**Background**

Tablet makers' quality laboratories must show how fast each batch dissolves. Their analysts now drop tablets and draw samples by hand, vessel by vessel, and the timing suffers. We need a bench dissolution tester for eight vessels that stirs, doses and samples by itself, feeding the autosampler cabinet the laboratory already owns.

**Goals**

- Test to USP 711 with paddles or baskets, which the analyst can exchange.
- Stir all vessels at one speed, up to 300 rpm, within 4%; allow 0.15 N m a shaft.
- Run each tool 25 ± 2 mm above its vessel's bottom, its tip wandering 1 mm at most.
- Bring the media from 20 to 37 °C within 45 minutes, and hold 0.5 °C. Every tablet stays in view.
- Drop eight tablets, up to 16 mm across, within 5 seconds, with the vessels covered.
- Sample at the USP height for fills of 500 to 900 mL, and leave the medium between samples.
- Clear the vessels under power for cleaning, and stay put if power fails.
- Set up and show the run at the tester, and print it on 57 mm paper.

**Constraints**

- Vessels: standard 1,000 mL glass, 102 mm bore, 108 mm outside, 186 mm deep, rim 119 mm across.
- Autosampler: sixteen 1/16 inch tubes with 1/4-28 flat-bottom fittings; RS-485.
- Bench space 850 mm wide and 650 mm deep, under a shelf at 950 mm. Dry mass at most 80 kg.
- Supply 220 V, 1,300 W.
- A hand caught under a moving part feels at most 150 N (IEC 61010-1).
- A ledge for small tools beside the vessels takes a hand leaning with 100 N.
- Warm vapour and splashes of dilute acid, daily use.
- 150 testers a year. Parts and assembly at most US$5,000 each.

# The design

## What the vessels dictate

I measure heights from the inside of the vessel's bottom. With 900 mL the surface lies at 127 mm, with 500 mL at 78. USP 711 samples midway between the surface and the top of the tool. That is 61 mm for a paddle in 500 mL and 95 for a basket in 900 mL. The sampling tubes therefore need a travel of their own.

The tools work at 25 mm and must rise above the vessels and what holds them down. A stroke of 183 mm leaves them 7 mm over the vessels' clips.

## Eight vessels on 850 mm

| Question | Chosen | Alternative | Why it loses |
|---|---|---|---|
| Arrangement | Two rows of four, at a pitch of 140 | One row | 7 × 140 + 108 = 1,088 mm is too wide |
| Heating | One clear water bath | A jacket on each vessel | Hides the tablets; eight heaters and controls cost more |
| Access | Lifting head | Sinking bath | Moves about 23 kg of open water and its hoses |
| Stirring | One motor and a belt | Eight motors | Eight drivers to buy, for a single speed |
| Head guides | Four rods behind the vessels | Columns at the front | Stand in the analyst's way |

The supply for the drives is rated at 200 W, which leaves 1,100 W for heat. The bath holds about 15 L round the vessels, and these hold up to 8 L. 23 × 4,190 × 17 / 1,100 gives 1,490 s, or 25 minutes without losses. A pump circulates the water through a flow heater.

## Lifting 30 kg without crushing a hand

The head weighs about 300 N. Its four 20 mm rods each run in two ball bushes, 98 mm apart between centres. Even if the head's mass lay over the middle of the vessels, 205 mm ahead of the lift, each bush would carry 300 × 205 / (4 × 98) = 157 N. It is rated at 882 N.

A worm gear motor turns a Tr16 × 4 screw at 225 rpm, so the head moves at 15 mm/s. At 2 N m and 35% efficiency the screw pushes with 2π × 0.35 × 2 / 0.004 = 1,100 N. Below 50% efficiency it doesn't run back, so no brake is needed.

That force must not reach a hand, so the ram only pushes the head up; it can sink by 28 mm before it would pull the head down. Four springs between them each give 1.74 N/mm × 31 mm = 54 N, together 216. A trapped hand first feels 300 − 216 = 84 N. Then the ram sinks away, and the hand's load grows by 7 N/mm until a switch stops the motor. Even if the switch holds on until the screw head has left its face, after 7 mm, the hand feels 133 N.

The sampling frame gets the same treatment on a smaller scale. Its motor stands on a sprung cradle, with a switch for each direction.

The mains switch cuts all drives, but it is at the rear, where a trapped analyst can't reach it. So a red stop button sits on the head's front, left of the screen. It drops out two relays, one on each board, which cut the 24 V to every drive; the screw still holds the head.

## One motor, eight true shafts

The shafts need 8 × 0.15 = 1.2 N m, or 0.6 N m at the motor through 20 to 40 teeth. The losses of belt, bearings and seals come on top. The stepper has 1.9 N m at standstill; what is left at 600 rpm must be read from its torque curve. A tacho on one spindle, beyond the belt, confirms the speed.

Each spindle runs in two 6001 bearings 77 mm apart. Set screws alone would push a shaft off centre, so the coupling only drives the shaft and holds its height. A 6 mm ground pilot in the spindle aligns the shaft. With 0.02 mm of play over 44 mm, its tip strays 0.01 + 0.02 / 44 × 332 = 0.16 mm. A second pilot, 7 mm across and 25 long, aligns the exchangeable tool and adds about 0.14. The shaft slides 3 mm either way in its coupling to set the depth.

## Dosing and sampling under closed covers

Each cover hangs from the head on a sliding tube. When the head is down, the cover would lie 9 mm below its seat, so it floats; the tube allows 28 mm. A tablet waits in an 18 mm pocket over a gate that swings 45°. Eight gates in turn, at 125°/s, take 2.9 s.

One frame carries the vessels' probes and sampling tubes, driven by a single stepper. With the head down, the tips reach from 54 to 162 mm above the vessel's bottom. This covers both sampling heights and clears the surface.

## Water in front, mains behind

An aluminium partition divides the rear case. Pump, hoses and heater lie in front, the heater's mains terminals in a sealed box, and supply, relay, terminal block and power board hang on its dry face. A leak runs out through the base plate, which has four holes in front of the partition and two behind it. The vessel plate roofs the case and overhangs its slanted and rear sides by 5.5 mm.

Cables climb to the head inside the two outer guide rods, with slack loops of 47 mm radius in the case.

## Pieces, materials and processes

At 150 a year, most pieces must do without tools of their own.

| Pieces | Material | Process | What it asks of the shape |
|---|---|---|---|
| Base, vessel and head plates | Aluminium 6061-T6, 10 mm | Milled from plate | Holes mostly from one side |
| Case wall and cover | Steel DC01, 1.5 mm | Laser, press brake | Open corners |
| Partition, pan, hood | Aluminium 5052, 2 mm | Laser, press brake | Open corners |
| Bath | Acrylic | Injection moulded | 5 mm wall, 1.5° draft, round corners |
| Bezel | ABS | Injection moulded | 2.5 mm wall, 1° draft |
| Shafts, paddles, basket hubs | Stainless 316 | Turned, ground, welded; blades laser cut | Pilots true to the bar |
| Spindles | Stainless 303 | Turned from ground bar | Shaft's socket cut with the lower bearing's seat |
| Covers, collars, cups, gates | Acetal; must change to PVDF or polypropylene for the acid | Turned or milled | Most features open to the top or the underside |
| Sleeves, spindle housings | Aluminium 6061-T6 | Turned | Bearing seats in line |

The bath could be glued from sheet without a mould. That would put seams under warm water and in the analyst's view, so I accept this tool. Vessels, mesh baskets, bearings, belt, motors, pump, heater, supply, 10.1 inch touchscreen, stop button and printer are bought.

## Assembly and service

1. Posts, case wall, pump, heater and partition go on the base plate.
2. The vessel plate follows with sleeves and lift. The bath slides in from the front, its 608 mm flange passing between posts 612 mm apart.
3. The head is built aside and lowered into its sleeves.
4. Yoke, springs and bridge join it to the ram.
5. Cable loops, hatch, hood and rear cover close the tester.

For service, the rear cover comes off. Behind the hatch, a window of 280 × 156 mm reaches pump, heater and lift motor. To take out a vessel, the analyst raises the sampling frame and unscrews the vessel's tool; the shaft keeps its depth setting.

## Check against the brief

| Target | Verdict |
|---|---|
| USP 711 tools, exchangeable | Met for four paddles and four baskets, on one threaded joint; a run with eight alike needs four more tools, so four more paddles and four more baskets must come with each tester, and count in its cost; they aren't in the model yet |
| 300 rpm within 4%, 0.15 N m | Torque need is 0.6 N m plus losses; the motor's torque at 600 rpm isn't shown yet. Speed to be tested |
| 25 ± 2 mm | Met: 25, adjustable by 3 either way |
| Tip within 1 mm | 0.3 off the axis from the pilots; with bar and bearings, to be tested |
| 37 °C in 45 minutes, ± 0.5 °C | 25 minutes without losses; to be tested. The vessels' probes rise with the sampling tubes, so between samples only the bath is measured |
| Tablets in view | Front row met, through clear bath and glass; the rear row is seen at an angle or through the front vessels, to be tested |
| Eight 16 mm tablets in 5 s | 18 mm pockets, 2.9 s; to be tested |
| Sampling at 61 to 95 mm, then out | Met: 54 to 162 mm |
| Powered clearing, holds without power | Met by the screw |
| Run shown, 57 mm print | Met: 10.1 inch touchscreen, printer for 57 mm paper |
| Autosampler | Met: sixteen 1/4-28 ports, RS-485 |
| 850 × 650 mm, shelf at 950 | Met: 734 × 573, 828 high with the head up |
| 80 kg | 65 to 70 kg estimated; to be weighed |
| 220 V, 1,300 W | 1,100 W of heat and a supply rated at 200 W, whose losses come on top, so at full load they pass 1,300 W. The controller therefore pauses the heater while the lift or the printer runs; total draw to be tested |
| 150 N on a hand | 133 N under the head, if it weighs 300 N and the motor stops at once. Each millimetre of run-on adds 7 N, so it must stay under 2.4 mm; to be tested. Under 24 N at the sampling frame, if a switch stops its motor within the cradle's travel: 6 mm at most on four springs of 1 N/mm |
| Ledge, 100 N | 100 × 67 / (175 × 5² / 6) = 9 MPa in acetal, which yields at about 65, if the whole length bears. For a hand at a corner, the stress round the nearer screw is still to be worked out |
| Dilute acid | Metal in the media is 316, basket springs and their screws included. But the samples pass the acetal junction block, and acetal covers, collars and dosing parts stand in the vapour. Hydrochloric acid attacks acetal, so these must change to PVDF or polypropylene; the bare aluminium couplings and frame bosses need a resistant coat. Plain steel rusts in the vapour and hydrochloric acid eats chrome, so the screws under the head, the sampling frame's bushes and rods, and the guide rods are stainless, the rods hardened. The guide rods' own bushes are bearing steel behind felt wipers, and the gate motors stand in the vapour; to be tested, the gate motors above all. How long they, the belt and the lift nut last in daily use isn't worked out yet |
| US$5,000 | Not costed; parts, assembly and each tester's share of the moulds must be priced before release. One stirring motor, one heater and folded sheet serve it; the moulds for bath and bezel work against it |

Weak spots:

- The head's relief works only downward. Above the raised head, 122 mm to the shelf leaves room for a hand, for which ISO 13854 asks 100.
- The basket springs are hard-rolled 316, held by 316 screws. Stainless 301 is harder, but would need watching in acid; whether the springs of 316 snap firmly stays open, and has to be tested before release.

design.py (build123d, millimetres) builds the pieces and their assembly, and ends with product, the parts list, where each made piece names the folder of its shop programs. Its other words: bodies: what moves as one, the first standing still; joins: how the copies of a body hold; joints: a tree, each at 0 in the pose drawn; stops: copies that meet at the end of a range; couples: gears, screws, belts and cables; followers: pushed along until they touch; springs: their two ends; cables: drawn only; order: each copy with the way it comes from, and how far; show: about six seconds of the product at work; carries: the load of its use; yearly: how many are made in a year; spec: the ratings, loads, sizes and flows of such a product; drives: what moves each axis; tools: tool points with their payload. Part 1 of 5:

FILE: design.py
"""Eight-vessel dissolution tester with a lifting head, dosing gates and a sampling frame."""

import math
from functools import cache

from build123d import *


# ---- Stations: the rear row is the front row turned half round
PITCH, ROW = 140, 75
STATION_XY = [((k - 1.5) * PITCH, y) for y in (-ROW, ROW) for k in range(4)]
STATIONS = [Location((x, y, 0), (0, 0, 180 * (y > 0))) for x, y in STATION_XY]
LEFT, RIGHT = (0, 1, 4, 5), (2, 3, 6, 7)  # paddles on the left, baskets on the right
LIFT = 183
LEAD_IN = 0.5

# ---- Stand
PLATE_T, BASE_Z, DECK_Z = 10, 39, 257
BASE_TOP, DECK_TOP = BASE_Z + PLATE_T, DECK_Z + PLATE_T
HALF_W, FRONT_Y, BOW_Y, KNEE_Y, REAR_X, REAR_Y = 335, -152, -176, 211, 166, 387
FRONT_R, REAR_R = 12, 6
POST_D, POST_L, POST_THREAD, POST_SPIGOT = 20, DECK_Z - BASE_TOP, 14, 10.5
FOOT_NUT_H = 4  # locks the levelling against the end of the post
POSTS = [(s * x, y) for x, y in ((316, -135), (318, 202), (60, 365)) for s in (-1, 1)]  # each stands on a foot
TRAY_X, TRAY_Y, TRAY_Z, TRAY_W, TRAY_L, TRAY_T, TRAY_SLOT, TRAY_SLOT_H = 327, -139, 252, 70, 184, 18, 20, PLATE_T + 0.5
TRAY_DISH = (50, 172, 1)  # width, length and depth of the drip recess
TRAY_DISH_X = 40
TRAY_TONGUE, TRAY_SCREWS = 19, [(3, 40), (3, TRAY_L - 25)]  # under the vessel plate, clear of the post

# ---- Bath and vessels
BATH_L, BATH_W, BATH_H, BATH_WALL, BATH_R, BATH_FLOOR_R, BATH_DRAFT = 578, 294, 182, 5, 55, 12, 1.5
BATH_FLANGE, BATH_FLANGE_T, BATH_FLANGE_R = 15, 6, 1.5  # with its two fittings off, the bath slides out between the front posts
BATH_SCREWS = [(s * x, t * y) for x, y in ((132, 155), (240, 155), (297, 96)) for s in (-1, 1) for t in (-1, 1)]
BATH_NUT_D, BATH_NUT_BASE, BATH_HOLE = 6, (18, 10, 1.5), 7.5  # the flange lies on the nuts' bases at 0.2 MPa, and has room round their barrels as the warm acrylic grows
BATH_WASHER_T, BATH_GAP = 1.2, 1  # the barrels stop on the vessel plate, so that the screws squeeze only these rubber washers
BATH_TOP = DECK_Z - BATH_GAP
MARK_X, MARK_L, MARK_W, MARK_DEEP, MARK_SAW, MARK_DROPS = -200, 38, 5, 0.4, 100, (17, 63, 78)  # fill lines below the rim, which run out with the saw
PORT_D, RETURN_Y, RETURN_DROP, DRAIN_X = 16, -20, 78, -258  # the drain lies in the floor, so that the bath runs dry
HOSE_D, HOSE_BORE, BARB_D, GASKET_T, GASKET_GAP, PORT_OUT = 15, 10, 10.6, 1.5, 1.2, 34
TEE_DROP, TEE_OUT, TEE_RISE, TEE_END, TEE_THREAD_L = 14, 53, 4, 42, 9
DRAIN_AT = (-294, -162, 73)
VESSEL_BORE, VESSEL_WALL, VESSEL_DEEP, VESSEL_RIM, VESSEL_RIM_T, VESSEL_HOLE = 102, 3, 186, 119, 5.5, 109  # USP 711, precision formed to 0.3
COLLAR_D, COLLAR_BORE, COLLAR_T = 134, 104, 8
COLLAR_TOP = DECK_TOP + COLLAR_T
CLIP_R, CLIP_W, CLIP_NOSE, CLIP_BOSS, CLIP_PIN, CLIP_HEAD, CLIP_SINK, CLIP_GAP = 78, 9, 14, 3, 4, 6, 4.5, 0.5
CLIP_H = 15  # stays 1.5 under the probe frame when head and frame are both down
CLIP_SPRING = (4.2, 8, 1.5)  # bore, outside and fitted height of the disc springs; with their 70 N a clip turns at about 6 N
CLIP_Z = COLLAR_TOP + CLIP_GAP - CLIP_BOSS
BATH_PROBE, BATH_PROBE_WAY = (0, 112), (32, 180)

# ---- Rear case
CASE_T, CASE_R, WALL_Y, WALL_LIP, CASE_Z0 = 1.5, 1.5, 170, 20, 40
EAVE, REBATE_W, REBATE_H, REBATE_PLAY = 5.5, 10, 5, 0.5  # the vessel plate roofs the cover, which is tucked into a rebate under its edge; what passes through this roof is bedded in sealant
DRIP_AT, DRIP_W, DRIP_DEEP = 2.5, 2, 1  # a groove under the eave, at which a spill drops off clear of the cover
CASE_X, CASE_Y, CASE_Z1 = HALF_W - CASE_T, REAR_Y - EAVE - CASE_T, DECK_Z + REBATE_H - REBATE_PLAY  # the cover's inside
CASE_SCREW_Y, CASE_SCREW_Z, HEM_SCREW_X, HEM_THREAD_L = 181, (145, 245), 110, 7  # its hem is screwed to the base plate's edge
WALL_SCREWS = [(x, 182) for x in (-235, -80, 80, 235)]
BULKHEAD_X, BULKHEAD_Z, BULKHEAD_IN = 298, 68, 10.5
FAN_Z, FAN_PITCH, INLET_Z, INLET_PITCH, INLET_FACE, INLET_R = 205, 50, 100, 40, (50, 51.5), 8
BRACKET_W, BRACKET_TOP, BRACKET_FOOT, BRACKET_ROOF, BRACKET_SCREWS = 70, 135, 62, 40, [(-20, 328), (20, 328)]
PUMP_AT, HEATER_AT, PUMP_HOLES, HEATER_HOLES, WATER_Z = (-75, 204), (70, 204), [(-45, 10), (45, 10)], [(-50, 10), (50, 10)], 28
HEATER_GLAND = (10, -4, WATER_Z + 42)
FLOOR_DRAIN_D, FLOOR_DRAINS = 12, [(s * x, y) for x, y in ((160, 208), (240, 208), (200, 285)) for s in (-1, 1)]  # a leak runs out through the base plate
EARTH_AT, DECK_EARTH, HEAD_EARTH = (-130, 258), (-135, 304), (-262, 165)  # the paint is masked under each earth terminal
COVER_EARTH, WALL_EARTH, PARTITION_EARTH = (0, 155), (-140, 190), (-235, 222)  # x and z

# ---- Partition: the water stays in front of it, and the electrics hang on its rear face; places on it are x and z
PARTITION_Y, PARTITION_X, PARTITION_T, PARTITION_R, PARTITION_LIP, PARTITION_LIP_X, PARTITION_TONGUE = 240, 294, 2, 2, 14, 275, (150, 73)
PARTITION_SCREWS, DECK_SCREWS = [(x, 231) for x in (-240, -110, 110, 240)], [(-57, 307), (57, 307)]
HATCH_AT, HATCH_SIZE, HATCH_WINDOW, HATCH_PITCH, HATCH_R = (0, 142), (312, 172), (280, 156), (296, 130), 6  # pump, heater, lift motor, hoses and cable loops are reached here
RELAY_AT, TERMINALS_AT, POWER_BOARD_AT = (-234, 130), (-192, 130), (212, 140)  # upright beside the hatch, the mains on its left
SUPPLY_HOLES, RELAY_HOLES, TERMINAL_HOLES = [(x, y) for x in (-75, 75) for y in (-25, 25)], [(-23.8, 0), (23.8, 0)], [(-50, 0), (50, 0)]
TERMINALS = ("PE wall", "PE deck", "PE partition", "PE cover", "PE head", "PE supply", "PE heater", "PE base", "PE inlet", "N inlet", "N supply", "N heater", "L supply", "L inlet", "L relay")
TERMINAL_PITCH, TERMINAL_H, UNIT_FOOT = 6, 20, 3
LOOP_X, LOOP_Z, LOOP_POST = 182, 200, 20  # the cables to the head hang from here in loops of radius 47, 8 diameters
GROMMET_HOLE, GROMMET_Z = 10, 238
GROMMETS = {"head": (-LOOP_X, GROMMET_Z), "earth": (WALL_EARTH[0], GROMMET_Z), "bath": (45, GROMMET_Z), "pulses": (145, GROMMET_Z), "lift": (162, GROMMET_Z), "link": (LOOP_X, GROMMET_Z),
            "pump": (168, 115), "heater": (-168, 150)}
WALL_LANE = 178  # the cables of pump and heater run along the case wall, out of the hatch's way
POWER_BOARD, BOARD_T, BOARD_EDGE, BOARD_HOLE, STANDOFF = (100, 70), 1.6, 4, 3.2, 10
POWER_SOCKETS = {"bath": (-36, -28), "pulses": (-25, -28), "lift": (-11, -28), "link": (22, -28), "supply": (-34, 27), "pump": (-20, 28), "fan": (-9, 28), "heater": (2, 28), "low": (16, 28), "high": (30, 28)}

# ---- Guides
GUIDES = [(-276, 205), (276, 205), (-125, 345), (125, 345)]  # the outer rods carry the cables, the inner ones the stops
SLEEVE_D, SLEEVE_L, SLEEVE_BORE, SLEEVE_FLANGE, SLEEVE_FLANGE_T, SLEEVE_PCD, SLEEVE_PLAY = 40, 181, 28, 62, 11, 52, 0.05
BUSH_D, BUSH_L, BUSH_LOW = 32, 42, 33  # LM20 ball bush
CAP_H, CAP_SPIGOT, CAP_SCREW_Z, CAP_SCREW_ANGLE, WIPER_D, WIPER_T = 12, 8, 177, 195, 27, 4
BUSH_HIGH = SLEEVE_L - CAP_SPIGOT - BUSH_L
ROD_D, ROD_BORE, ROD_Z, ROD_THREAD, ROD_SPIGOT, ROD_STOP_THREAD = 20, 10, 296, 16, 23, 12
STOP_D, STOP_Z = 36, BASE_TOP + LIFT
STOP_T, STOP_NECK = DECK_Z - SLEEVE_FLANGE_T - STOP_Z, ROD_Z - STOP_Z
STOP_RIM_D, STOP_RIM_T = 42, 8  # the limit switches see only this rim, which reaches the middle of the upper one 1.5 before the stop
SENSOR_L, SENSOR_W, SENSOR_H, SENSOR_HOLE, SENSOR_POST = 27, 12, 7, 20, 15

# ---- Lift
COLUMN_AT, COLUMN_D, COLUMN_BORE, COLUMN_Z, COLUMN_TOP, COLUMN_CAP, COLUMN_THREAD_L = (0, 205), 32, 27, 245, 575, 12, 12
COLUMN_FOOT_D, COLUMN_FOOT_Z, COLUMN_PCD, THRUST_Z, THRUST_T = 64, 224, 50, 234, 9
GEARBOX_PILOT, WEB_Z, WEB_BORE, COLUMN_CAP_THREAD = 22, 230, 12.5, 28
LIFT_CLIP_Z, LIFT_CLIP_GROOVE = WEB_Z - 2, 11.5  # DIN 471 ring 12; the screw can rise by 1 when the head lands on its stops
LIFT_SCREW_D, LIFT_LEAD, LIFT_SCREW_TOP, GEARBOX_H = 16, 4, 505, 40
RAM_D, RAM_BORE, RAM_Z, RAM_TOP, RAM_THREAD_L, PLUG_THREAD, PLUG_D, PLUG_T = 22, 17, 488, 778, 12, 18, 30, 4
BRIDGE_T, BRIDGE_SIZE, BRIDGE_HOLES = 6, (86, 66), [(x, y) for x in (-32, 32) for y in (-22, 22)]
PILLAR_D, PILLAR_SPIGOT, COLUMN_WAY = 12, 9.5, 36

# ---- Relief. The ram pushes the head but doesn't pull it: the bridge lies on the head of the ram screw, and four springs on the ram's yoke bear 220 of the head's 300 N.
# A hand under the head takes the other 80 N, the ram sinks away from the bridge, and the seat switch stops the motor at about 120 N (IEC 61010-1 allows 150)
YOKE_Z, YOKE_T, YOKE_GUIDE_D, YOKE_PLAY, GIVE = RAM_TOP + PLUG_T, 5, 10, 0.4, 28
RAM_SPACER, SEAT_D, SEAT_H = 10, 13, 8
BRIDGE_Z = YOKE_Z + YOKE_T + RAM_SPACER + SEAT_H
COIL_D, COIL_WIRE, COIL_TURNS, COIL_FREE, COIL_L = 16, 1.4, 7, 49, RAM_SPACER + SEAT_H
SEAT_SENSOR = (-SEAT_D / 2 - 1 - SENSOR_HOLE, 0)

# ---- Head shell
PAN_Z, SHELL_T, PAN_R, HOOD_R, HOOD_TOP = 645, 2, 2, 5, 819
HEAD_Z = PAN_Z + SHELL_T
HEAD_TOP = HEAD_Z + PLATE_T
PAN_RIM = [(-323, -168), (323, -168), (323, 210), (157, 383), (-157, 383), (-323, 210)]
HEAD_FRONT, HEAD_MARGIN = -148, 7
FACE_Y, FACE_LEAN, SKIRT, CHEEK, HOOD_LIP, SEAM, RELIEF = -180.5, 9, 28, 25, 20, 0.3, 1
HOOD_SCREW_Z, HOOD_SCREW_X = 801, {1: (-149,), 2: (0,), 3: (-100, 100), 4: (0,), 5: (149,)}  # along each wall of the pan
LIP_SCREWS = [(-283, -160), (283, -160)]
PAN_SCREWS = [(s * x, y) for x, y in ((300, -130), (300, 120), (140, -135), (60, 360)) for s in (-1, 1)]
BEZEL_W, BEZEL_Y, BEZEL_Z0, BEZEL_Z1, BEZEL_BACK, BEZEL_LEAN, BEZEL_R = 352, -182, 656, 828, -90, 7, 8
BEZEL_WALL, BEZEL_DRAFT, BEZEL_PILOT, BEZEL_SCREWS = 2.5, 1, 1.7, [(x, z) for x in (-145, 145) for z in (765, 805)]  # for 2.2 tapping screws
SCREEN_Z, GLASS, GLASS_T, PICTURE, PICTURE_DROP, PICTURE_ROOM, SCREEN_BODY = 736, (254, 155), 1.8, (226, 122), 5, 1.2, (236, 138, 26)
SCREEN_HOLES = [(x, y) for x in (-95, 95) for y in (-35, 35)]
PRINTER_X, PRINTER_Z, PRINTER_FACE, PRINTER_BODY, PRINTER_HOLES = 249.5, 712, (85, 58), (76, 52, 44), [(-20, 0), (20, 0)]
SCREEN_CLAMP, PRINTER_CLAMP, PAD_W, PAD_T, PAD_GAP = (250, 96), (85, 30), 6, 4, 2.8
SIGNAL_X, SIGNAL_Z, SIGNAL = 168, (786, 776, 766), (10, 3.5)
BUTTON_AT, BUTTON_D, BUTTON_L, BUTTON_DISC = (-249.5, 785), 16, 28, (40, 1)  # the stop button, so high on the leaning front that it stands out no further than the bezel
LAMP_AT, LAMP_D, LIT = (-50, -8), 16, (1, 2, 3, 4, 5, 6)
LAMP_THREAD_L = HEAD_TOP - PAN_Z  # tightened on the head plate, a lamp ends flush with the pan
CONTROLLER_AT, CONTROLLER, CONTROLLER_PROP = (-150, 217), (160, 124), (13, -31)  # a fifth post takes the push on the plugs
CONTROLLER_SOCKETS = {**{f"gate {k + 1}": (10 * k - 64, -55) for k in range(8)}, "front lamps": (16, -55), "rear lamps": (27.5, -55), "home": (39, -55), "frame": (55, -55),
                      "signals": (-60, 55), "stop": (-52, 55), "screen": (-44, 55), "printer": (-28, 55), "probes": (-12, 55), "stir": (8, 55), "sampler": (24.5, 55), "link": (45, 55),
                      "supply": (-70, -4), "tacho": (-73, -22), "seat": (72, -16), "rising": (72, -36), "sinking": (72, -26)}
PROBE_BOARD, PROBE_BOARD_AT, PROBE_SOCKETS = (52, 28), (285, 92), {"link": (-10, 10), "probes": (0, -10)}  # in the head, out of the wet
DATA_Z, SAMPLER_X, SAMPLER_D, SAMPLER_L, USB_X, USB_D, USB_L = 690, -90, 12, 6.5, -50, 22, 26  # sockets in the rear wall, for the autosampler and for results

# ---- Spindles and their belt
HOUSING_Z, HOUSING_TOP, HOUSING_PILOT, HOUSING_D, HOUSING_FLANGE, HOUSING_FLANGE_T, HOUSING_PCD = 651, 743, 32, 34, 52, 5, 43
BEARING_D, BEARING_BORE, BEARING_LAND, BEARING_T, BEARING_Z, WAVE_H = 28, 12, 23, 8, (653, 730), 1.4  # 6001-2RS
BALL_PCD, BALL_D, RACEWAY_R = 20, 4.76, 2.4
RING_Z = BEARING_Z[1] + BEARING_T + WAVE_H  # the upper outer ring slides in the housing, so that the wave washer preloads both bearings through the spindle
V_RING_W = 4.5  # fitted width of a VA-12, which is 5.5 wide when free
SPINDLE_D, SPINDLE_Z, SPINDLE_TOP, FLAT, SLIP = 15, 624, 766, 0.5, 0.04
PULLEY_Z, PULLEY_HUB, PULLEY_FLANGE, PULLEY_FACE, SPINDLE_TEETH, MOTOR_TEETH = 745, 7.5, 1.2, 10.3, 40, 20
BELT_PITCH, BELT_W, BELT_LAND, BELT_BACK = 3, 9, 0.38, 0.8  # HTD 3M
BELT_Z = PULLEY_Z + PULLEY_HUB + PULLEY_FLANGE + PULLEY_FACE / 2
MOTOR_AT, MOTOR_Z, MOTOR_PITCH, MOTOR_PILOT, MOTOR_WINDOW = (140, 165), 742, 47.14, 38.1, (64, 74)  # NEMA 23
MOTOR_PLATE, MOTOR_PLATE_T, MOTOR_SLOT, MOTOR_PILLARS = (106, 72), 5, 8, [(x, y) for x in (-42, 42) for y in (-22, 22)]
IDLERS, IDLER_D, IDLER_Z, IDLER_T, IDLER_POST_D = [(-140, -30), (140, -30), (162, 55), (118, 55), (-140, 30)], 24, 753, 12, 20
TACHO_STATION, TACHO_ANGLE, TACHO_SCREW_L, TACHO_GAP = 4, 45, 12, 1.5  # one pulley is held by a cap screw, whose head passes the tacho once a turn

# ---- Shafts and tools, to USP 711
COUPLING_D, COUPLING_L, COUPLING_Z, COUPLING_GROOVES, COUPLING_SCREWS = 25, 31, 607, (10, 15, 20), (4.5, 26.5)
SHAFT_D, SHAFT_TOP, JOINT_THREAD, JOINT_L, TOOL_Z = 10, 621, 6, 12, 294.5
SHAFT_PILOT, SHAFT_PILOT_L, TOOL_PILOT, TOOL_PILOT_L, PILOT_PLAY = 6, 50, 7, 25, 0.02
JOINT_Z = 460  # with the tool unscrewed and the frame up, a vessel lifts clear of its shaft and tips out under the probe
DEPTH_SETTING = 3  # a shaft slides so far either way in its coupling, to set 25 over its vessel's bottom
BLADE_BOTTOM, BLADE_H, BLADE_T, BLADE_R, BLADE_TIP_R, BLADE_TURNS = 42, 19, 4, 41.5, 1.2, (33, -26, 15, -15)  # 74.5 across the rounded tips
BASKET_D, BASKET_RIM, BASKET_BORE, BASKET_H, BASKET_RIM_T, HUB_T, HUB_SPIGOT, HUB_VENT = 22.2, 25.4, 20.2, 37, 2.5, 5.1, 3, (7.5, 0)
HUB_Z = TOOL_Z + BASKET_H
STUB_SPIGOT_D, STUB_SPIGOT_L = 8, 5
SPRING_T, SPRING_W, SPRING_R, SPRING_LAP, SPRING_ANGLES = 0.2, 5, 1.2, 0.55, (60, 180, 300)
SPRING_SCREW_R, SPRING_THREAD_L = 8.3, 4.5  # screwed on top of the hub; the strip bends to under 500 MPa as the basket's rim passes

# ---- Dosing units and covers
CUP_AT, CUP_D, CUP_TOP, CUP_BORE, CUP_ROOF, CUP_SCREWS = (44, -26), 32, 517, 17, 12, [(0, -12), (0, 12)]
ARM_Z, ARM_T, ARM_L, ARM_ANGLE, ARM_FLOOR, DOSE_MOTOR_HOLES, DOSE_MOTOR_SINK = 469, 10, 29, 160, 3.6, [(-4.5, 0), (4.5, 0)], 2.1
POCKET_D, DOSE_D, DROP_D, DROP_FLANGE, DROP_Z, DROP_TOP = 30, 18, 21, 26, 441, 460  # for tablets to 17 across
CHUTE_SCREW_R, CHUTE_SCREW_ANGLES, CHUTE_SLIT, CHUTE_LOCK_Z, CHUTE_LOCK_ANGLE = 12.2, (-90, -25), 3, 4, 70
DROP_GROOVE_D, DROP_GROOVE_W = 19.8, 3.2  # takes the tip of the lock screw
GATE_D, GATE_W, GATE_T, GATE_Z, GATE_HUB, GATE_HUB_L, GATE_SWING, GATE_SLOT = 33, 18.6, 2.4, 466.3, 10, 6, 45, 6
GATE_BORE, GATE_FLAT = 3.04, 1.02  # for the D shaft of the N20 motor, 3 x 2.5
COVER_D, COVER_T, COVER_TOP, COVER_PLUG, COVER_DEEP, COVER_VEE, COVER_HOLE = 124, 3, 452, 101, 11, 1.5, 14
COVER_BOSS_AT, COVER_BOSS_D, COVER_BOSS_H = (-6, 25), 34, 5  # guides the probe and the cannulas
TUBE_D, TUBE_BORE, TUBE_STEM, TUBE_STEP, TUBE_TOP, TUBE_GUIDE_TOP, TUBE_GUIDE_D, TUBE_GUIDE_THREAD = 10, 4, 8, 617, 691, 680, 20, 14
TUBE_GUIDE_BORE = 8.1  # drilled; the stem's M8 end passes through it
FLOAT = PAN_Z - TUBE_STEP

# ---- Probe frame
FRAME_Z, FRAME_T, FRAME_X0, FRAME_X1, FRAME_W, FRAME_R, FRAME_DOWN = 507, 5, -305, 290, 124, 6, 35
FRAME_TOP = FRAME_Z + FRAME_T
FRAME_RODS, FRAME_ROD_D, FRAME_ROD_BORE, FRAME_ROD_Z, FRAME_ROD_TOP = [(-245, 0), (245, 0)], 12, 7, 527, 706
BOSS_D, BOSS_H, BOSS_FLANGE, BOSS_FLANGE_T, BOSS_PCD, BOSS_SCREW_Z, BOSS_SCREW_ANGLES, BOSS_WAY_Z, BOSS_WAY_ANGLE = 27, 30, 42, 5, 35, 24, (180, 270), 9, 180
FRAME_BUSH_L, FRAME_BUSH_PCD, STEPPER_PITCH, STEPPER_PILOT, FRAME_LEAD, FRAME_SCREW_TOP = 30, 32, 31, 22, 2, 740  # LMF12; NEMA 17
FRAME_UP = PAN_Z - FRAME_BUSH_L - FRAME_TOP - BOSS_H
PROBE_AT, SAMPLE_AT, RETURN_AT, PROBE_TIP, RETURN_TIP, LUER_Z, LUER_H = (-7, 23), (-18, 26), (6, 23), 358, 408, 527, 13
BLOCK, BLOCK_SCREWS, BLOCK_PITCH, BLOCK_ROWS = (16, 84, 40), (-18, 25), 10, (32.5, 16.5)  # the samples leave by the upper row of unions and return by the lower
UNION_THREAD, UNION_PITCH, UNION_THREAD_L, UNION_DEEP, UNION_BORE, LINE_NUT_D, LINE_NUT_L = 6.35, 0.907, 5.5, 7, 1.5, 8, 17  # 1/4-28 UNF flat-bottom ports for 1/16 inch tube
BUNDLE_D, BUNDLE_Y, BUNDLE_START, BUNDLE_END, LINE_D, LEAD_D = 9, -12, (-125, 535), 210, 1.6, 1.2
LINE_LOOPS = ((-122, 570), (-120, 572), (20, 557), (160, 555))  # where each pair of stations' lines join the bundle, and how high they rise

# ---- Frame relief. The frame's motor stands on a cradle, which floats on four springs of 1 N/mm that carry motor and frame, 20 N. A finger under the frame or over a boss moves the cradle
# instead, and its flag leaves one of two switches, which stops the steps that way: at 10 N going down and 17 N going up (IEC 61010-1 allows 150)
CRADLE, CRADLE_T, CRADLE_R, CRADLE_GUIDES, CRADLE_PIN, CRADLE_PLAY = (76, 50), 2, 2, (60, 34), 4, 0.3
CRADLE_SINK, CRADLE_RISE, FLAG_H, FLAG_GAP, CRADLE_SWITCH_X, SWITCH_POST = 6, 4, 11.5, 1, 13, 22  # the flag clears the upper switch's face before the cradle lands on its posts
CRADLE_COIL_D, CRADLE_COIL_WIRE, CRADLE_COIL_TURNS, CRADLE_COIL_FREE, CRADLE_COIL_L = 10, 0.8, 5.5, 21.2, STANDOFF + CRADLE_SINK
CRADLE_Z = HEAD_TOP + CRADLE_COIL_L
STEPPER_Z = CRADLE_Z + CRADLE_T

# ---- Cable clamps and bushes
CABLE_CLAMP_X, CABLE_CLAMP_W, CABLE_CLAMP_T, CABLE_CLAMP_REACH = (-80, 110), 9, 1, 5.5  # reach: from the cable's side to the screw
HEAD_CABLE_D, CABLE_POST, CABLE_WAY, THIN_CABLE_D, PROBE_CABLE_D = 6, 40, 6, 2.5, 4.5
LOOM_D, LOOM_REAR, LOOM_LEFT, LOOM_FRONT = 12, 124, -302, -126  # the head's leads lie on its plate in three lanes, 80 under the belt
LINK_Y, STIR_Y, PROBE_CLAMP_AT = 262, 278, (PROBE_BOARD_AT[0], 60)
LOOM_CLAMPS = [((x, LOOM_REAR), 180) for x in (-268, -40, 70, 230)] + [((LOOM_LEFT, y), 90) for y in (-60, 60)] + [((x, LOOM_FRONT), 180) for x in (-230, -60, 70, 200)]  # where the cable passes, and its heading
POST_CLAMPS = [((110, LINK_Y), 0), ((-10, LINK_Y), 0), ((40, STIR_Y), 180)]

# ---- Metric threads
COARSE = {1.6: 0.35, 2: 0.4, 2.5: 0.45, 3: 0.5, 4: 0.7, 5: 0.8, 6: 1, 8: 1.25, 10: 1.5, 12: 1.75}
CLEAR = {1.6: 1.8, 2: 2.2, 3: 3.4, 4: 4.5, 5: 5.5, 6: 6.6, 8: 9}
CLINCH_HOLE = {3: 4.2, 4: 5.4}
LOW, HIGH = (Align.CENTER, Align.CENTER, Align.MIN), (Align.CENTER, Align.CENTER, Align.MAX)


# ================================================================ places and features


def polar(r, angle, at=(0, 0)):
    return at[0] + r * math.cos(math.radians(angle)), at[1] + r * math.sin(math.radians(angle))


def circle_of(d, count, start=0, centres=((0, 0),)):
    return [polar(d / 2, start + k * 360 / count, c) for c in centres for k in range(count)]


def about(centre, points):
    return [(centre[0] + x, centre[1] + y) for x, y in points]


def square(w, h=None):
    return [(s * w / 2, t * (h or w) / 2) for s in (-1, 1) for t in (-1, 1)]


def upright(points):
    return [(y, x) for x, y in points]


def board_holes(size, *more):
    return square(size[0] - 2 * BOARD_EDGE, size[1] - 2 * BOARD_EDGE) + list(more)


def at_stations(point, which=range(8)):
    return [(STATION_XY[k][0] + point[0] * (1, -1)[k > 3], STATION_XY[k][1] + point[1] * (1, -1)[k > 3]) for k in which]


def level(points, z, down=False):
    """Places at one height, facing up or down."""
    return [Location((x, y, z), (180 * down, 0, 0)) for x, y in points]


def radial(r, angle, z):
    """A place on a round face, facing outward."""
    return Rot(0, 0, angle) * Location((r, 0, z), (0, 90, 0))


def on_partition(points, out=0, wet=False):
    """Places on the partition's dry face, or on its wet one, facing away from it."""
    y = PARTITION_Y - out if wet else PARTITION_Y + PARTITION_T + out
    return [Location((x, y, z), (90 if wet else -90, 0, 0)) for x, z in points]


def clamp_screws(clamps, d):
    return [polar(d / 2 + CABLE_CLAMP_REACH, angle - 90, at) for at, angle in clamps]


def inset(rim, depths):
    """The corners of an anticlockwise outline whose sides are moved inward, each by its depth."""
    lines = []
    for a, b, depth in zip(rim, rim[1:] + rim[:1], depths):
        nx, ny = (a[1] - b[1]) / math.dist(a, b), (b[0] - a[0]) / math.dist(a, b)
        lines.append((nx, ny, nx * a[0] + ny * a[1] + depth))
    return [((c * e - f * b) / (a * e - d * b), (a * f - d * c) / (a * e - d * b)) for (a, b, c), (d, e, f) in zip(lines[-1:] + lines, lines)]


def case_rim(side, rear):
    """The plan of the rear case, so far inside the vessel plate's edge at the sides and behind."""
    return inset([(HALF_W, WALL_Y), (HALF_W, KNEE_Y), (REAR_X, REAR_Y), (-REAR_X, REAR_Y), (-HALF_W, KNEE_Y), (-HALF_W, WALL_Y)], [side, rear, rear, rear, side, 0])


def half_section(*corners):
    """The half section of a round piece from (diameter, z) corners; a third number is a chamfer, or a radius if negative."""
    with BuildSketch(Plane.XZ) as section:
        Polygon(*[(c[0] / 2, c[1]) for c in corners], align=None)
        for d, z, size in (c for c in corners if len(c) > 2):
            corner = section.vertices().sort_by_distance((d / 2, z, 0))[0]
            chamfer(corner, size) if size > 0 else fillet(corner, -size)
    return section.sketch


def stud(d, pitch, shoulder, tip):
    """Corners of a male thread from its shoulder to its tip, with relief and chamfer."""
    relief = shoulder + math.copysign(max(2 * pitch, 2), tip - shoulder)
    return [(d - 1.5 * pitch, shoulder), (d - 1.5 * pitch, relief), (d, relief), (d, tip, 0.7 * pitch)]


def hole(d, depth, chamfered=0):
    Cylinder(d / 2, depth, align=HIGH, mode=Mode.SUBTRACT)
    if chamfered:
        Cone(d / 2, d / 2 + chamfered, chamfered, align=HIGH, mode=Mode.SUBTRACT)


def tapped(d, depth, pitch=None):
    """A blind thread, drilled three pitches deeper."""
    pitch = pitch or COARSE[d]
    hole(d, depth)
    hole(round(d - pitch, 1), depth + 3 * pitch)


def countersunk(d, depth):
    """For an ISO 10642 screw."""
    hole(CLEAR[d], depth, 1.12 * d - CLEAR[d] / 2 + 0.05)


def setback(angle, t, r):
    return (r + t) * math.tan(math.radians(angle / 2))


def leg_plane(face, a, b, angle, t, r):
    """The plane of the leg beyond a bend that starts on the line a-b of a sheet; it lies to the right of that line, and a positive angle folds it to +z."""
    start, end = face.from_local_coords(a), face.from_local_coords(b)
    middle, along = (start + end) / 2, (start - end).normalized()
    axis = Axis(middle + face.z_dir * (t + r if angle > 0 else -r), along)
    return Plane(axis.position + (middle - axis.position).rotate(Axis((0, 0, 0), along), angle), along, face.z_dir.rotate(Axis((0, 0, 0), along), angle))


def fold(face, a, b, angle, t, r, relief=0):
    """Adds that bend, short of each end by the relief, and gives the leg's plane."""
    start, end = face.from_local_coords(a), face.from_local_coords(b)
    start, end = start + relief * (end - start).normalized(), end - relief * (end - start).normalized()
    edge = Face(Wire.make_polygon([start, end, end + face.z_dir * t, start + face.z_dir * t]))
    revolve(edge, Axis(start + face.z_dir * (t + r if angle > 0 else -r), start - end if angle > 0 else end - start), abs(angle))
    return leg_plane(face, a, b, angle, t, r)


def panel(face, corners, t):
    """Adds a flat stretch of sheet."""
    extrude(Face(Wire.make_polygon([face.from_local_coords(c) for c in corners])), t, dir=face.z_dir)


def strip(width, length):
    return [(-width / 2, 0), (width / 2, 0), (width / 2, length), (-width / 2, length)]


def pierce(face, points, d, t):
    with Locations(*[face.location * Pos(x, y, t) for x, y in points]):
        hole(d, t)


def vents(face, at, columns, rows, t):
    with BuildSketch(face) as slots:
        with Locations(at):
            with GridLocations(10, 50, columns, rows):
                SlotOverall(42, 4, rotation=90)
    extrude(slots.sketch, t, dir=face.z_dir, mode=Mode.SUBTRACT)


CLIPS = [Location((*polar(CLIP_R, a, c), 0), (0, 0, a + 180)) for c in STATION_XY for a in (225, 45)]
CLIP_XY = [(p.position.X, p.position.Y) for p in CLIPS]
SLEEVE_SCREWS, COLUMN_SCREWS = circle_of(SLEEVE_PCD, 3, 90, GUIDES), circle_of(COLUMN_PCD, 4, 45, [COLUMN_AT])
HOUSING_SCREWS, FRAME_BUSH_SCREWS = circle_of(HOUSING_PCD, 3, 90, STATION_XY), circle_of(FRAME_BUSH_PCD, 4, 45, FRAME_RODS)
BOSS_SCREWS = circle_of(BOSS_PCD, 4, 45, FRAME_RODS)
CABLE_CLAMP_SCREWS = [(x, BUNDLE_Y - BUNDLE_D / 2 - CABLE_CLAMP_REACH) for x in CABLE_CLAMP_X]
LOOM_SCREWS, CABLE_POSTS = clamp_screws(LOOM_CLAMPS, LOOM_D), clamp_screws(POST_CLAMPS, HEAD_CABLE_D) + clamp_screws([(PROBE_CLAMP_AT, 90)], PROBE_CABLE_D)
LOOP_POSTS = clamp_screws([((-LOOP_X, LOOP_Z), 90), ((LOOP_X, LOOP_Z), -90)], HEAD_CABLE_D)
TACHO_AT = polar(SHAFT_D / 2 - FLAT + TACHO_SCREW_L + 4 + TACHO_GAP + SENSOR_HOLE, TACHO_ANGLE, STATION_XY[TACHO_STATION])
PILLARS, TRAY_HOLES = about(COLUMN_AT, BRIDGE_HOLES) + about(MOTOR_AT, MOTOR_PILLARS) + [TACHO_AT], about((TRAY_X, TRAY_Y), TRAY_SCREWS)
LIFT_SENSOR = polar(STOP_RIM_D / 2 + 1 + SENSOR_HOLE, -35, GUIDES[3])
FRAME_SENSOR = polar(12 + SENSOR_HOLE, 180, FRAME_RODS[0])
CRADLE_POSTS, CRADLE_SENSORS = square(*CRADLE_GUIDES), [(s * CRADLE_SWITCH_X, CRADLE[1] / 2 + CRADLE_R + CRADLE_T + FLAG_GAP + SENSOR_HOLE) for s in (-1, 1)]
BASE_M4 = WALL_SCREWS + PARTITION_SCREWS + BRACKET_SCREWS + about(PUMP_AT, PUMP_HOLES) + about(HEATER_AT, HEATER_HOLES) + [EARTH_AT]
HATCH_SCREWS, RELAY_SCREWS, TERMINAL_SCREWS = about(HATCH_AT, square(*HATCH_PITCH)), about(RELAY_AT, upright(RELAY_HOLES)), about(TERMINALS_AT, upright(TERMINAL_HOLES))
POWER_POSTS, INLET_HOLES = about(POWER_BOARD_AT, upright(board_holes(POWER_BOARD))), [(-INLET_PITCH / 2, 0), (INLET_PITCH / 2, 0)]
HEAD_M4 = HOUSING_SCREWS + FRAME_BUSH_SCREWS + PAN_SCREWS + [HEAD_EARTH]
HEAD_BOARD_POSTS = about(CONTROLLER_AT, board_holes(CONTROLLER, CONTROLLER_PROP)) + about(PROBE_BOARD_AT, board_holes(PROBE_BOARD))
HEAD_M3 = HEAD_BOARD_POSTS + LOOM_SCREWS + CABLE_POSTS + CRADLE_POSTS + CRADLE_SENSORS + [FRAME_SENSOR]
CHUTE_SCREWS = [polar(CHUTE_SCREW_R, a) for a in CHUTE_SCREW_ANGLES]
POCKET_AT = polar(ARM_L, ARM_ANGLE, CUP_AT)
UNIONS = [((k - 3.5) * BLOCK_PITCH, z) for k in range(8) for z in BLOCK_ROWS]
REBATE_WAY, DRIP_WAY = case_rim(*[out + CASE_T + REBATE_PLAY - REBATE_W / 2 for out in (0, EAVE)]), case_rim(-DRIP_W, DRIP_AT)[1:5]
SPRING_SCREWS = [polar(SPRING_SCREW_R, a) for a in SPRING_ANGLES]


def on_bath(y, drop):
    """A place on the bath's right wall, facing outward, measured from the middle of its rim."""
    return Location((BATH_L / 2 - drop * math.tan(math.radians(BATH_DRAFT)), y, -drop), (0, 90 + BATH_DRAFT, 0))


RETURN_PORT, DRAIN_PORT = on_bath(RETURN_Y, RETURN_DROP), Location((DRAIN_X, 0, -BATH_H), (0, 180, 0))


def on_face(x, z, y0=FACE_Y, z0=HEAD_Z, lean=FACE_LEAN):
    """A place on the head's leaning front, facing outward, measured from the pan's underside."""
    return Location((x, y0 + (z - z0) * math.tan(math.radians(lean)), z - PAN_Z), (90 - lean, 0, 0))


def on_bezel(x, z):
    return on_face(x, z, BEZEL_Y, BEZEL_Z0, BEZEL_LEAN)


SCREEN, PRINTER, BUTTON = on_bezel(0, SCREEN_Z), on_face(PRINTER_X, PRINTER_Z), on_face(*BUTTON_AT)
PAN_FLOOR = inset(PAN_RIM, [0] + [SHELL_T + PAN_R] * 5)
PAN_WALLS = {k: leg_plane(Plane.XY, PAN_FLOOR[k], PAN_FLOOR[(k + 1) % 6], 90, SHELL_T, PAN_R) for k in range(1, 6)}
HOOD_SCREWS = [PAN_WALLS[k].location * Pos(x, HOOD_SCREW_Z - HEAD_Z - PAN_R) for k, xs in HOOD_SCREW_X.items() for x in xs]  # on the pan's outside, facing in
SAMPLER_PLACE, USB_PLACE = (PAN_WALLS[3].location * Location((x, DATA_Z - HEAD_Z - PAN_R, 0), (0, 180, 0)) for x in (SAMPLER_X, USB_X))  # on the pan's outside, facing out
CASE_SCREWS = [Location((s * CASE_X, CASE_SCREW_Y, z), (0, 90 * s, 0)) for s in (-1, 1) for z in CASE_SCREW_Z]
HEM_THREADS = [place for s in (-1, 1) for place in (Location((s * CASE_X, CASE_SCREW_Y, PLATE_T / 2), (0, 90 * s, 0)), Location((s * HEM_SCREW_X, CASE_Y, PLATE_T / 2), (-90, 0, 0)))]
HEM_SCREWS = [Pos(0, 0, BASE_Z) * place for place in HEM_THREADS]


# ================================================================ stand, bath and rear case


def plate_outline(side=0, rear=0):
    x = HALF_W - side
    with BuildSketch() as plan:
        with BuildLine():
            ThreePointArc((-x, FRONT_Y), (0, BOW_Y), (x, FRONT_Y))
            Polyline((x, FRONT_Y), *case_rim(side, rear)[1:5], (-x, FRONT_Y))
        make_face()
        corners = plan.vertices().sort_by(Axis.Y)
        fillet(corners[:2], FRONT_R)
        fillet([v for v in plan.vertices() if v.Y > 0], REAR_R)
    return plan.sketch


def groove(corners, width):
    with BuildSketch() as plan:
        with BuildLine():
            Polyline(*corners)
            offset(amount=width / 2)
        make_face()
    return plan.sketch


def make_base_plate():
    with BuildPart() as plate:
        extrude(plate_outline(CASE_T, EAVE + CASE_T), PLATE_T, dir=(0, 0, 1))
        for points, d in ((POSTS, POST_THREAD), (BASE_M4, 4), ([LIFT_SENSOR], 3), (FLOOR_DRAINS, FLOOR_DRAIN_D)):
            with Locations(*level(points, PLATE_T)):
                hole(d, PLATE_T)
        with Locations(*HEM_THREADS):
            tapped(3, HEM_THREAD_L)
    return plate.part


def make_vessel_plate():
    with BuildPart() as plate:
        extrude(plate_outline(), PLATE_T, dir=(0, 0, 1))
        extrude(groove(REBATE_WAY, REBATE_W), REBATE_H, dir=(0, 0, 1), mode=Mode.SUBTRACT)
        extrude(groove(DRIP_WAY, DRIP_W), REBATE_H + DRIP_DEEP, dir=(0, 0, 1), mode=Mode.SUBTRACT)
        for points, d in ((STATION_XY, VESSEL_HOLE), (GUIDES, SLEEVE_D), ([COLUMN_AT], COLUMN_D + 0.5)):
            with Locations(*level(points, PLATE_T)):
                hole(d, PLATE_T, LEAD_IN)
        for points, d in ((POSTS, 6), (COLUMN_SCREWS, 5), (SLEEVE_SCREWS + BATH_SCREWS + DECK_SCREWS + [DECK_EARTH], 4)):
            with Locations(*level(points, PLATE_T)):
                countersunk(d, PLATE_T)
        for points, d in ((CLIP_XY + [LIFT_SENSOR], 3), (TRAY_HOLES, 4), ([BATH_PROBE], 6), ([BATH_PROBE_WAY], CABLE_WAY)):
            with Locations(*level(points, PLATE_T)):
                hole(d, PLATE_T)
    return plate.part


def make_post():
    with BuildPart() as post:
        revolve(half_section((0, POST_L), (POST_D, POST_L, 0.5), (POST_D, 0, 0.5), *stud(POST_THREAD, 1, 0, -POST_SPIGOT), (0, -POST_SPIGOT)), Axis.Z)
        with Locations((0, 0, POST_L)):
            tapped(6, 14)
        with Locations(*level([(0, 0)], -POST_SPIGOT, True)):
            tapped(8, 24)  # the foot's stem
    return post.part


def make_side_tray():
    """Leant on, it pulls at its two screws and bears under the plate with its tongue."""
    with BuildPart() as tray:
        with BuildSketch() as plan:
            Polygon((0, 0), (TRAY_W, 0), (TRAY_W, TRAY_L), (-TRAY_TONGUE, TRAY_L), (-TRAY_TONGUE, TRAY_TONGUE), (0, TRAY_TONGUE), align=None)
            fillet(plan.vertices().sort_by_distance((0, TRAY_TONGUE, 0))[0], 6)
        extrude(amount=DECK_Z - TRAY_Z)
        Box(TRAY_W, TRAY_L, TRAY_T, align=Align.MIN)
        with Locations((0, 0, DECK_Z - TRAY_Z)):
            Box(TRAY_SLOT, TRAY_L, TRAY_SLOT_H, align=Align.MIN, mode=Mode.SUBTRACT)  # slides over the vessel plate's edge
        with BuildSketch(Plane.XY.offset(TRAY_T)):
            with Locations((TRAY_DISH_X, TRAY_L / 2)):
                RectangleRounded(*TRAY_DISH[:2], 6)
        extrude(amount=-TRAY_DISH[2], mode=Mode.SUBTRACT)
        with Locations(*level(TRAY_SCREWS, 0, True)):
            hole(CLEAR[4], DECK_Z - TRAY_Z)
    return tray.part


def tub(wall):
    """The bath's outside, or with a wall the room in it."""
    taper = (BATH_H - wall) * math.tan(math.radians(BATH_DRAFT))
    with BuildPart() as body:
        for z, less in ((0, wall), (wall - BATH_H, wall + taper)):
            with BuildSketch(Plane.XY.offset(z)):
                RectangleRounded(BATH_L - 2 * less, BATH_W - 2 * less, BATH_R - less)
        loft(ruled=True)
        fillet(body.edges().group_by(Axis.Z)[0], BATH_FLOOR_R - wall)
    return body.part


def bath_moulding():
    with BuildPart() as bath:
        with BuildSketch():
            RectangleRounded(BATH_L + 2 * BATH_FLANGE, BATH_W + 2 * BATH_FLANGE, BATH_R + BATH_FLANGE)
        extrude(amount=-BATH_FLANGE_T, taper=BATH_DRAFT)
        add(tub(0))
        fillet(bath.faces().filter_by(Plane.XY).sort_by(Axis.Z)[1].inner_wires()[0].edges(), BATH_FLANGE_R)
        add(tub(BATH_WALL), mode=Mode.SUBTRACT)
        with Locations(*level(BATH_SCREWS, 0)):
            hole(BATH_HOLE, BATH_FLANGE_T)
    return bath.part


def mark_floor(drop):
    return -BATH_W / 2 + drop * math.tan(math.radians(BATH_DRAFT)) + MARK_DEEP


def make_bath():
    with BuildPart() as bath:
        add(bath_moulding())
        with Locations(RETURN_PORT * Pos(0, 0, 1), DRAIN_PORT * Pos(0, 0, 1)):
            hole(PORT_D + 0.5, BATH_WALL + 2)
        for drop in MARK_DROPS:
            with BuildSketch(Plane.XY.offset(-drop)):
                with Locations((MARK_X, mark_floor(drop) - MARK_SAW / 2)):
                    SlotCenterToCenter(MARK_L, MARK_SAW)
            extrude(amount=MARK_W / 2, both=True, mode=Mode.SUBTRACT)
    return bath.part


def make_collar():
    """Lies over the vessel's rim; the cover seats in its bore."""
    with BuildPart() as collar:
        revolve(half_section((VESSEL_RIM + 1, 0, 0.5), (COLLAR_D, 0, -2), (COLLAR_D, COLLAR_T, -2.5), (COLLAR_BORE, COLLAR_T, 1), (COLLAR_BORE, VESSEL_RIM_T), (VESSEL_RIM + 1, VESSEL_RIM_T)), Axis.Z)
    return collar.part


def make_clip():
    """Swings over the collar and keeps the vessel from floating."""
    with BuildPart() as clip:
        with BuildSketch(Plane.XY.offset(CLIP_BOSS)):
            with Locations((CLIP_NOSE / 2, 0)):
                Rectangle(CLIP_NOSE, CLIP_W)
            Circle(CLIP_W / 2)
        extrude(amount=CLIP_H - CLIP_BOSS)
        fillet(clip.edges().filter_by(Axis.Z).group_by(Axis.X)[-1], 2)
        Cylinder(CLIP_W / 2, CLIP_BOSS, align=LOW)
        with Locations((0, 0, CLIP_H)):
            hole(CLIP_PIN + 0.1, CLIP_H)
            hole(CLIP_HEAD + 0.2, CLIP_SINK)
    return clip.part


WALL_FACE = Plane((0, WALL_Y, 0), (-1, 0, 0), (0, 1, 0))

def make_case_wall():
    back = CASE_T + CASE_R
    x, low, high = CASE_X - back, BASE_TOP + back, DECK_Z - 0.5
    with BuildPart() as wall:
        panel(WALL_FACE, [(-x, low), (x, low), (x, high), (-x, high)], CASE_T)
        for a, b in (((-x, low), (x, low)), ((x, low), (x, high)), ((-x, high), (-x, low))):
            if a[1] == b[1]:  # the foot stops short of the posts
                a, b = (-BULKHEAD_X, low), (BULKHEAD_X, low)
            panel(fold(WALL_FACE, a, b, 90, CASE_T, CASE_R), strip(math.dist(a, b), WALL_LIP - back), CASE_T)
        pierce(WALL_FACE, [(-BULKHEAD_X, BULKHEAD_Z), (BULKHEAD_X, BULKHEAD_Z)], PORT_D + 0.5, CASE_T)
        pierce(WALL_FACE, [(-WALL_EARTH[0], WALL_EARTH[1])], CLEAR[4], CASE_T)
        with Locations(*level(WALL_SCREWS, BASE_TOP + CASE_T)):
            hole(CLEAR[4], CASE_T)
        with Locations(*CASE_SCREWS):
            hole(CLINCH_HOLE[3], CASE_T)
    return wall.part


CASE_BACK = Plane((0, CASE_Y + CASE_T, CASE_Z0), (1, 0, 0), (0, -1, 0))


def make_case_cover():
    """Stands under the vessel plate's eave, and wraps round the base plate's edge."""
    _, knee, corner, *_ = case_rim(0, EAVE)
    turn, high = math.degrees(math.atan2(REAR_Y - KNEE_Y, HALF_W - REAR_X)), CASE_Z1 - CASE_Z0
    first, second = setback(turn, CASE_T, CASE_R), setback(90 - turn, CASE_T, CASE_R)
    x, slant, side = corner[0] - first, math.dist(knee, corner) - first - second, knee[1] - WALL_Y - second
    with BuildPart() as cover:
        panel(CASE_BACK, strip(2 * x, high), CASE_T)
        for a, b in (((x, 0), (x, high)), ((-x, high), (-x, 0))):
            leg = fold(CASE_BACK, a, b, turn, CASE_T, CASE_R)
            panel(leg, strip(high, slant), CASE_T)
            vents(Plane(leg.from_local_coords((0, slant / 2)), leg.y_dir, leg.z_dir), (0, 0), 8, 2, CASE_T)
            panel(fold(leg, (high / 2, slant), (-high / 2, slant), 90 - turn, CASE_T, CASE_R), strip(high, side), CASE_T)
        with Locations(*[p * Pos(0, 0, CASE_T) for p in CASE_SCREWS + HEM_SCREWS]):
            hole(CLEAR[3], CASE_T)
        vents(CASE_BACK, (0, FAN_Z - CASE_Z0), 5, 1, CASE_T)
        pierce(CASE_BACK, about((0, FAN_Z - CASE_Z0), square(FAN_PITCH)) + about((0, -CASE_Z0), [COVER_EARTH]), CLEAR[4], CASE_T)
        with BuildSketch(CASE_BACK):
            with Locations((0, INLET_Z - CASE_Z0)):
                RectangleRounded(INLET_FACE[0] + 1, INLET_FACE[1] + 1, INLET_R + 0.5)  # passes over the inlet
        extrude(amount=CASE_T, mode=Mode.SUBTRACT)
    return cover.part


PARTITION_FACE = Plane((0, PARTITION_Y, 0), (-1, 0, 0), (0, 1, 0))


def make_partition():
    """Stands on a foot toward the water; its tongue is screwed under the vessel plate"""
    t, r, x, lip, (tongue_w, tongue_l) = PARTITION_T, PARTITION_R, PARTITION_LIP_X, PARTITION_LIP, PARTITION_TONGUE
    low, high = BASE_TOP + t + r, DECK_Z - t - r
    with BuildPart() as partition:
        panel(PARTITION_FACE, [(-PARTITION_X, low), (PARTITION_X, low), (PARTITION_X, high), (-PARTITION_X, high)], t)
        panel(fold(PARTITION_FACE, (-x, low), (x, low), -90, t, r), strip(2 * x, lip), t)
        half = [(x, 0), (x, lip), (tongue_w / 2, lip), (tongue_w / 2, tongue_l)]
        panel(fold(PARTITION_FACE, (x, high), (-x, high), 90, t, r), half + [(-u, v) for u, v in reversed(half)], t)
        for points, d in (([PARTITION_EARTH], CLEAR[4]), (LOOP_POSTS, CLEAR[3]), (RELAY_SCREWS + HATCH_SCREWS, CLINCH_HOLE[4]), (POWER_POSTS + TERMINAL_SCREWS, CLINCH_HOLE[3]), (GROMMETS.values(), GROMMET_HOLE)):
            with Locations(*on_partition(points)):
                hole(d, t)
        with BuildSketch(PARTITION_FACE):
            with Locations(HATCH_AT):
                RectangleRounded(*HATCH_WINDOW, HATCH_R)
        extrude(amount=t, mode=Mode.SUBTRACT)
        with Locations(*level(PARTITION_SCREWS, BASE_TOP + t)):
            hole(CLEAR[4], t)
        with Locations(*level(DECK_SCREWS, DECK_Z)):
            hole(CLINCH_HOLE[4], t)
    return partition.part


def make_hatch():
    """Comes off the partition's dry face with the supply on it"""
    with BuildPart() as hatch:
        with BuildSketch():
            RectangleRounded(*HATCH_SIZE, HATCH_R)
            with Locations(*square(*HATCH_PITCH), *SUPPLY_HOLES):
                Circle(CLEAR[4] / 2, mode=Mode.SUBTRACT)
        extrude(amount=PARTITION_T)
    return hatch.part


BRACKET_FACE = Plane((0, CASE_Y, 0), (1, 0, 0), (0, -1, 0))


def make_inlet_bracket():
    """Keeps the inlet and its wires on the base plate when the cover comes off, and roofs its terminals"""
    t, r, x = PARTITION_T, PARTITION_R, BRACKET_W / 2
    low = BASE_TOP + t + r
    with BuildPart() as bracket:
        panel(BRACKET_FACE, [(-x, low), (x, low), (x, BRACKET_TOP), (-x, BRACKET_TOP)], t)
        panel(fold(BRACKET_FACE, (-x, low), (x, low), 90, t, r), strip(BRACKET_W, BRACKET_FOOT - t - r), t)
        panel(fold(BRACKET_FACE, (x, BRACKET_TOP), (-x, BRACKET_TOP), 90, t, r), strip(BRACKET_W, BRACKET_ROOF - t - r), t)
        pierce(BRACKET_FACE, about((0, INLET_Z), INLET_HOLES), CLEAR[3], t)
        with BuildSketch(BRACKET_FACE):
            with Locations((0, INLET_Z)):
                Rectangle(27.5, 47.5)  # IEC C14 inlet with switch
        extrude(amount=t, mode=Mode.SUBTRACT)
        with Locations(*level(BRACKET_SCREWS, BASE_TOP + t)):
            hole(CLEAR[4], t)
    return bracket.part


def circuit_board(size, *more):
    with BuildPart() as board:
        Box(*size, BOARD_T, align=LOW)
        with Locations(*level(board_holes(size, *more), BOARD_T)):
            hole(BOARD_HOLE, BOARD_T)
    return board.part


def make_power_board():
    return circuit_board(POWER_BOARD)


def make_controller_board():
    return circuit_board(CONTROLLER, CONTROLLER_PROP)


def make_probe_board():
    return circuit_board(PROBE_BOARD)


# ================================================================ guides and lift


def make_guide_sleeve():
    d, low, groove = SLEEVE_D - SLEEVE_PLAY, -SLEEVE_FLANGE_T, BUSH_LOW - 1.3  # groove for a DIN 472 ring 32
    with BuildPart() as sleeve:
        revolve(half_section((BUSH_D, low, 0.5), (SLEEVE_FLANGE, low, 0.5), (SLEEVE_FLANGE, 0, 0.5), (d, 0), (d, SLEEVE_L, 0.5), (BUSH_D, SLEEVE_L, 0.5), (BUSH_D, BUSH_HIGH), (SLEEVE_BORE, BUSH_HIGH),
                             (SLEEVE_BORE, BUSH_LOW + BUSH_L), (BUSH_D, BUSH_LOW + BUSH_L), (BUSH_D, BUSH_LOW), (33.7, BUSH_LOW), (33.7, groove), (BUSH_D, groove)), Axis.Z)
        with Locations(*level(circle_of(SLEEVE_PCD, 3, 90), 0)):
            hole(4, SLEEVE_FLANGE_T)
        with Locations(radial(SLEEVE_D / 2, CAP_SCREW_ANGLE, CAP_SCREW_Z)):
            hole(3, 5)
    return sleeve.part


def make_sleeve_cap():
    d, bore = BUSH_D - 0.1, ROD_D + 0.5
    with BuildPart() as cap:
        revolve(half_section((WIPER_D, -CAP_SPIGOT, 0.3), (d, -CAP_SPIGOT, 0.5), (d, 0), (SLEEVE_D, 0), (SLEEVE_D, CAP_H, 0.5), (bore, CAP_H, 1), (bore, WIPER_T - CAP_SPIGOT), (WIPER_D, WIPER_T - CAP_SPIGOT)), Axis.Z)
    return cap.part


def make_guide_rod():
    top, pilot = HEAD_Z - ROD_Z, ROD_THREAD - SLIP
    with BuildPart() as rod:
        revolve(half_section((ROD_BORE, 0), (ROD_D, 0, 1), (ROD_D, top, 0.3), (pilot, top), (pilot, top + 6), *stud(ROD_THREAD, 1.5, top + 6, top + ROD_SPIGOT), (ROD_BORE, top + ROD_SPIGOT, 0.5)), Axis.Z)
        with Locations(*level([(0, 0)], 0, True)):
            tapped(ROD_STOP_THREAD, 20, 1.5)
    return rod.part


STOP_SPANNER = radial(9, 0, (STOP_T + STOP_NECK) / 2)  # for a pin spanner


def make_rod_stop():
    """Meets the sleeve with the head up, and the base plate at working height"""
    with BuildPart() as stop:
        revolve(half_section((0, 0), (STOP_RIM_D, 0, 0.5), (STOP_RIM_D, STOP_RIM_T, 0.3), (STOP_D, STOP_RIM_T), (STOP_D, STOP_T, 0.3), (18, STOP_T), (18, STOP_NECK, 0.5),
                             *stud(ROD_STOP_THREAD, 1.5, STOP_NECK, STOP_NECK + 16), (0, STOP_NECK + 16)), Axis.Z)
        with Locations(STOP_SPANNER):
            hole(5, 6)
    return stop.part


def make_column_foot():
    top, step, seat = DECK_Z - COLUMN_FOOT_Z, COLUMN_Z - COLUMN_FOOT_Z, THRUST_Z - COLUMN_FOOT_Z  # seat of a 51101 thrust bearing
    with BuildPart() as foot:
        revolve(half_section((GEARBOX_PILOT, 0), (COLUMN_FOOT_D, 0, 0.5), (COLUMN_FOOT_D, top, 0.5), (COLUMN_D, top, 0.5), (COLUMN_D, step + 3), (COLUMN_D + 0.5, step + 3), (COLUMN_D + 0.5, step), (26.2, step), (26.2, seat),
                             (WEB_BORE, seat), (WEB_BORE, WEB_Z - COLUMN_FOOT_Z), (GEARBOX_PILOT, WEB_Z - COLUMN_FOOT_Z)), Axis.Z)
        with Locations(*level(circle_of(COLUMN_PCD, 4, 45), top)):
            hole(5, top)  # tapped through: the plate's screws above, the motor's below
    return foot.part


def make_column():
    top = COLUMN_TOP - COLUMN_Z
    with BuildPart() as column:
        revolve(half_section((COLUMN_BORE, 0), (COLUMN_D, 0, 1), (COLUMN_D, top, 0.3), (COLUMN_CAP_THREAD, top, 0.3), (COLUMN_CAP_THREAD, top - 12), (COLUMN_BORE, top - 12)), Axis.Z)
    return column.part


def make_column_cap():
    bore = RAM_D + 0.3
    with BuildPart() as cap:
        revolve(half_section((bore, COLUMN_CAP, 0.5), (COLUMN_D, COLUMN_CAP, 0.8), (COLUMN_D, 0, 0.3), *stud(COLUMN_CAP_THREAD, 1, 0, -10), (bore, -10, 0.5)), Axis.Z)
    return cap.part


def make_ram():
    """Takes the screw's torque both ways, so nut, plug and ram screw are set with thread-locking compound."""
    top = RAM_TOP - RAM_Z
    with BuildPart() as ram:
        revolve(half_section((RAM_BORE, 0), (RAM_D, 0, 0.7), (RAM_D, top, 0.3), (RAM_BORE, top)), Axis.Z)
        with Locations((0, 0, top)):
            hole(PLUG_THREAD, RAM_THREAD_L + 2)
    return ram.part


def make_ram_plug():
    with BuildPart() as plug:
        revolve(half_section((0, PLUG_T), (PLUG_D, PLUG_T, 0.5), (PLUG_D, 0, 0.5), *stud(PLUG_THREAD, 1, 0, -RAM_THREAD_L), (0, -RAM_THREAD_L)), Axis.Z)
        with Locations((0, 0, PLUG_T)):
            hole(8, PLUG_T + RAM_THREAD_L)
    return plug.part
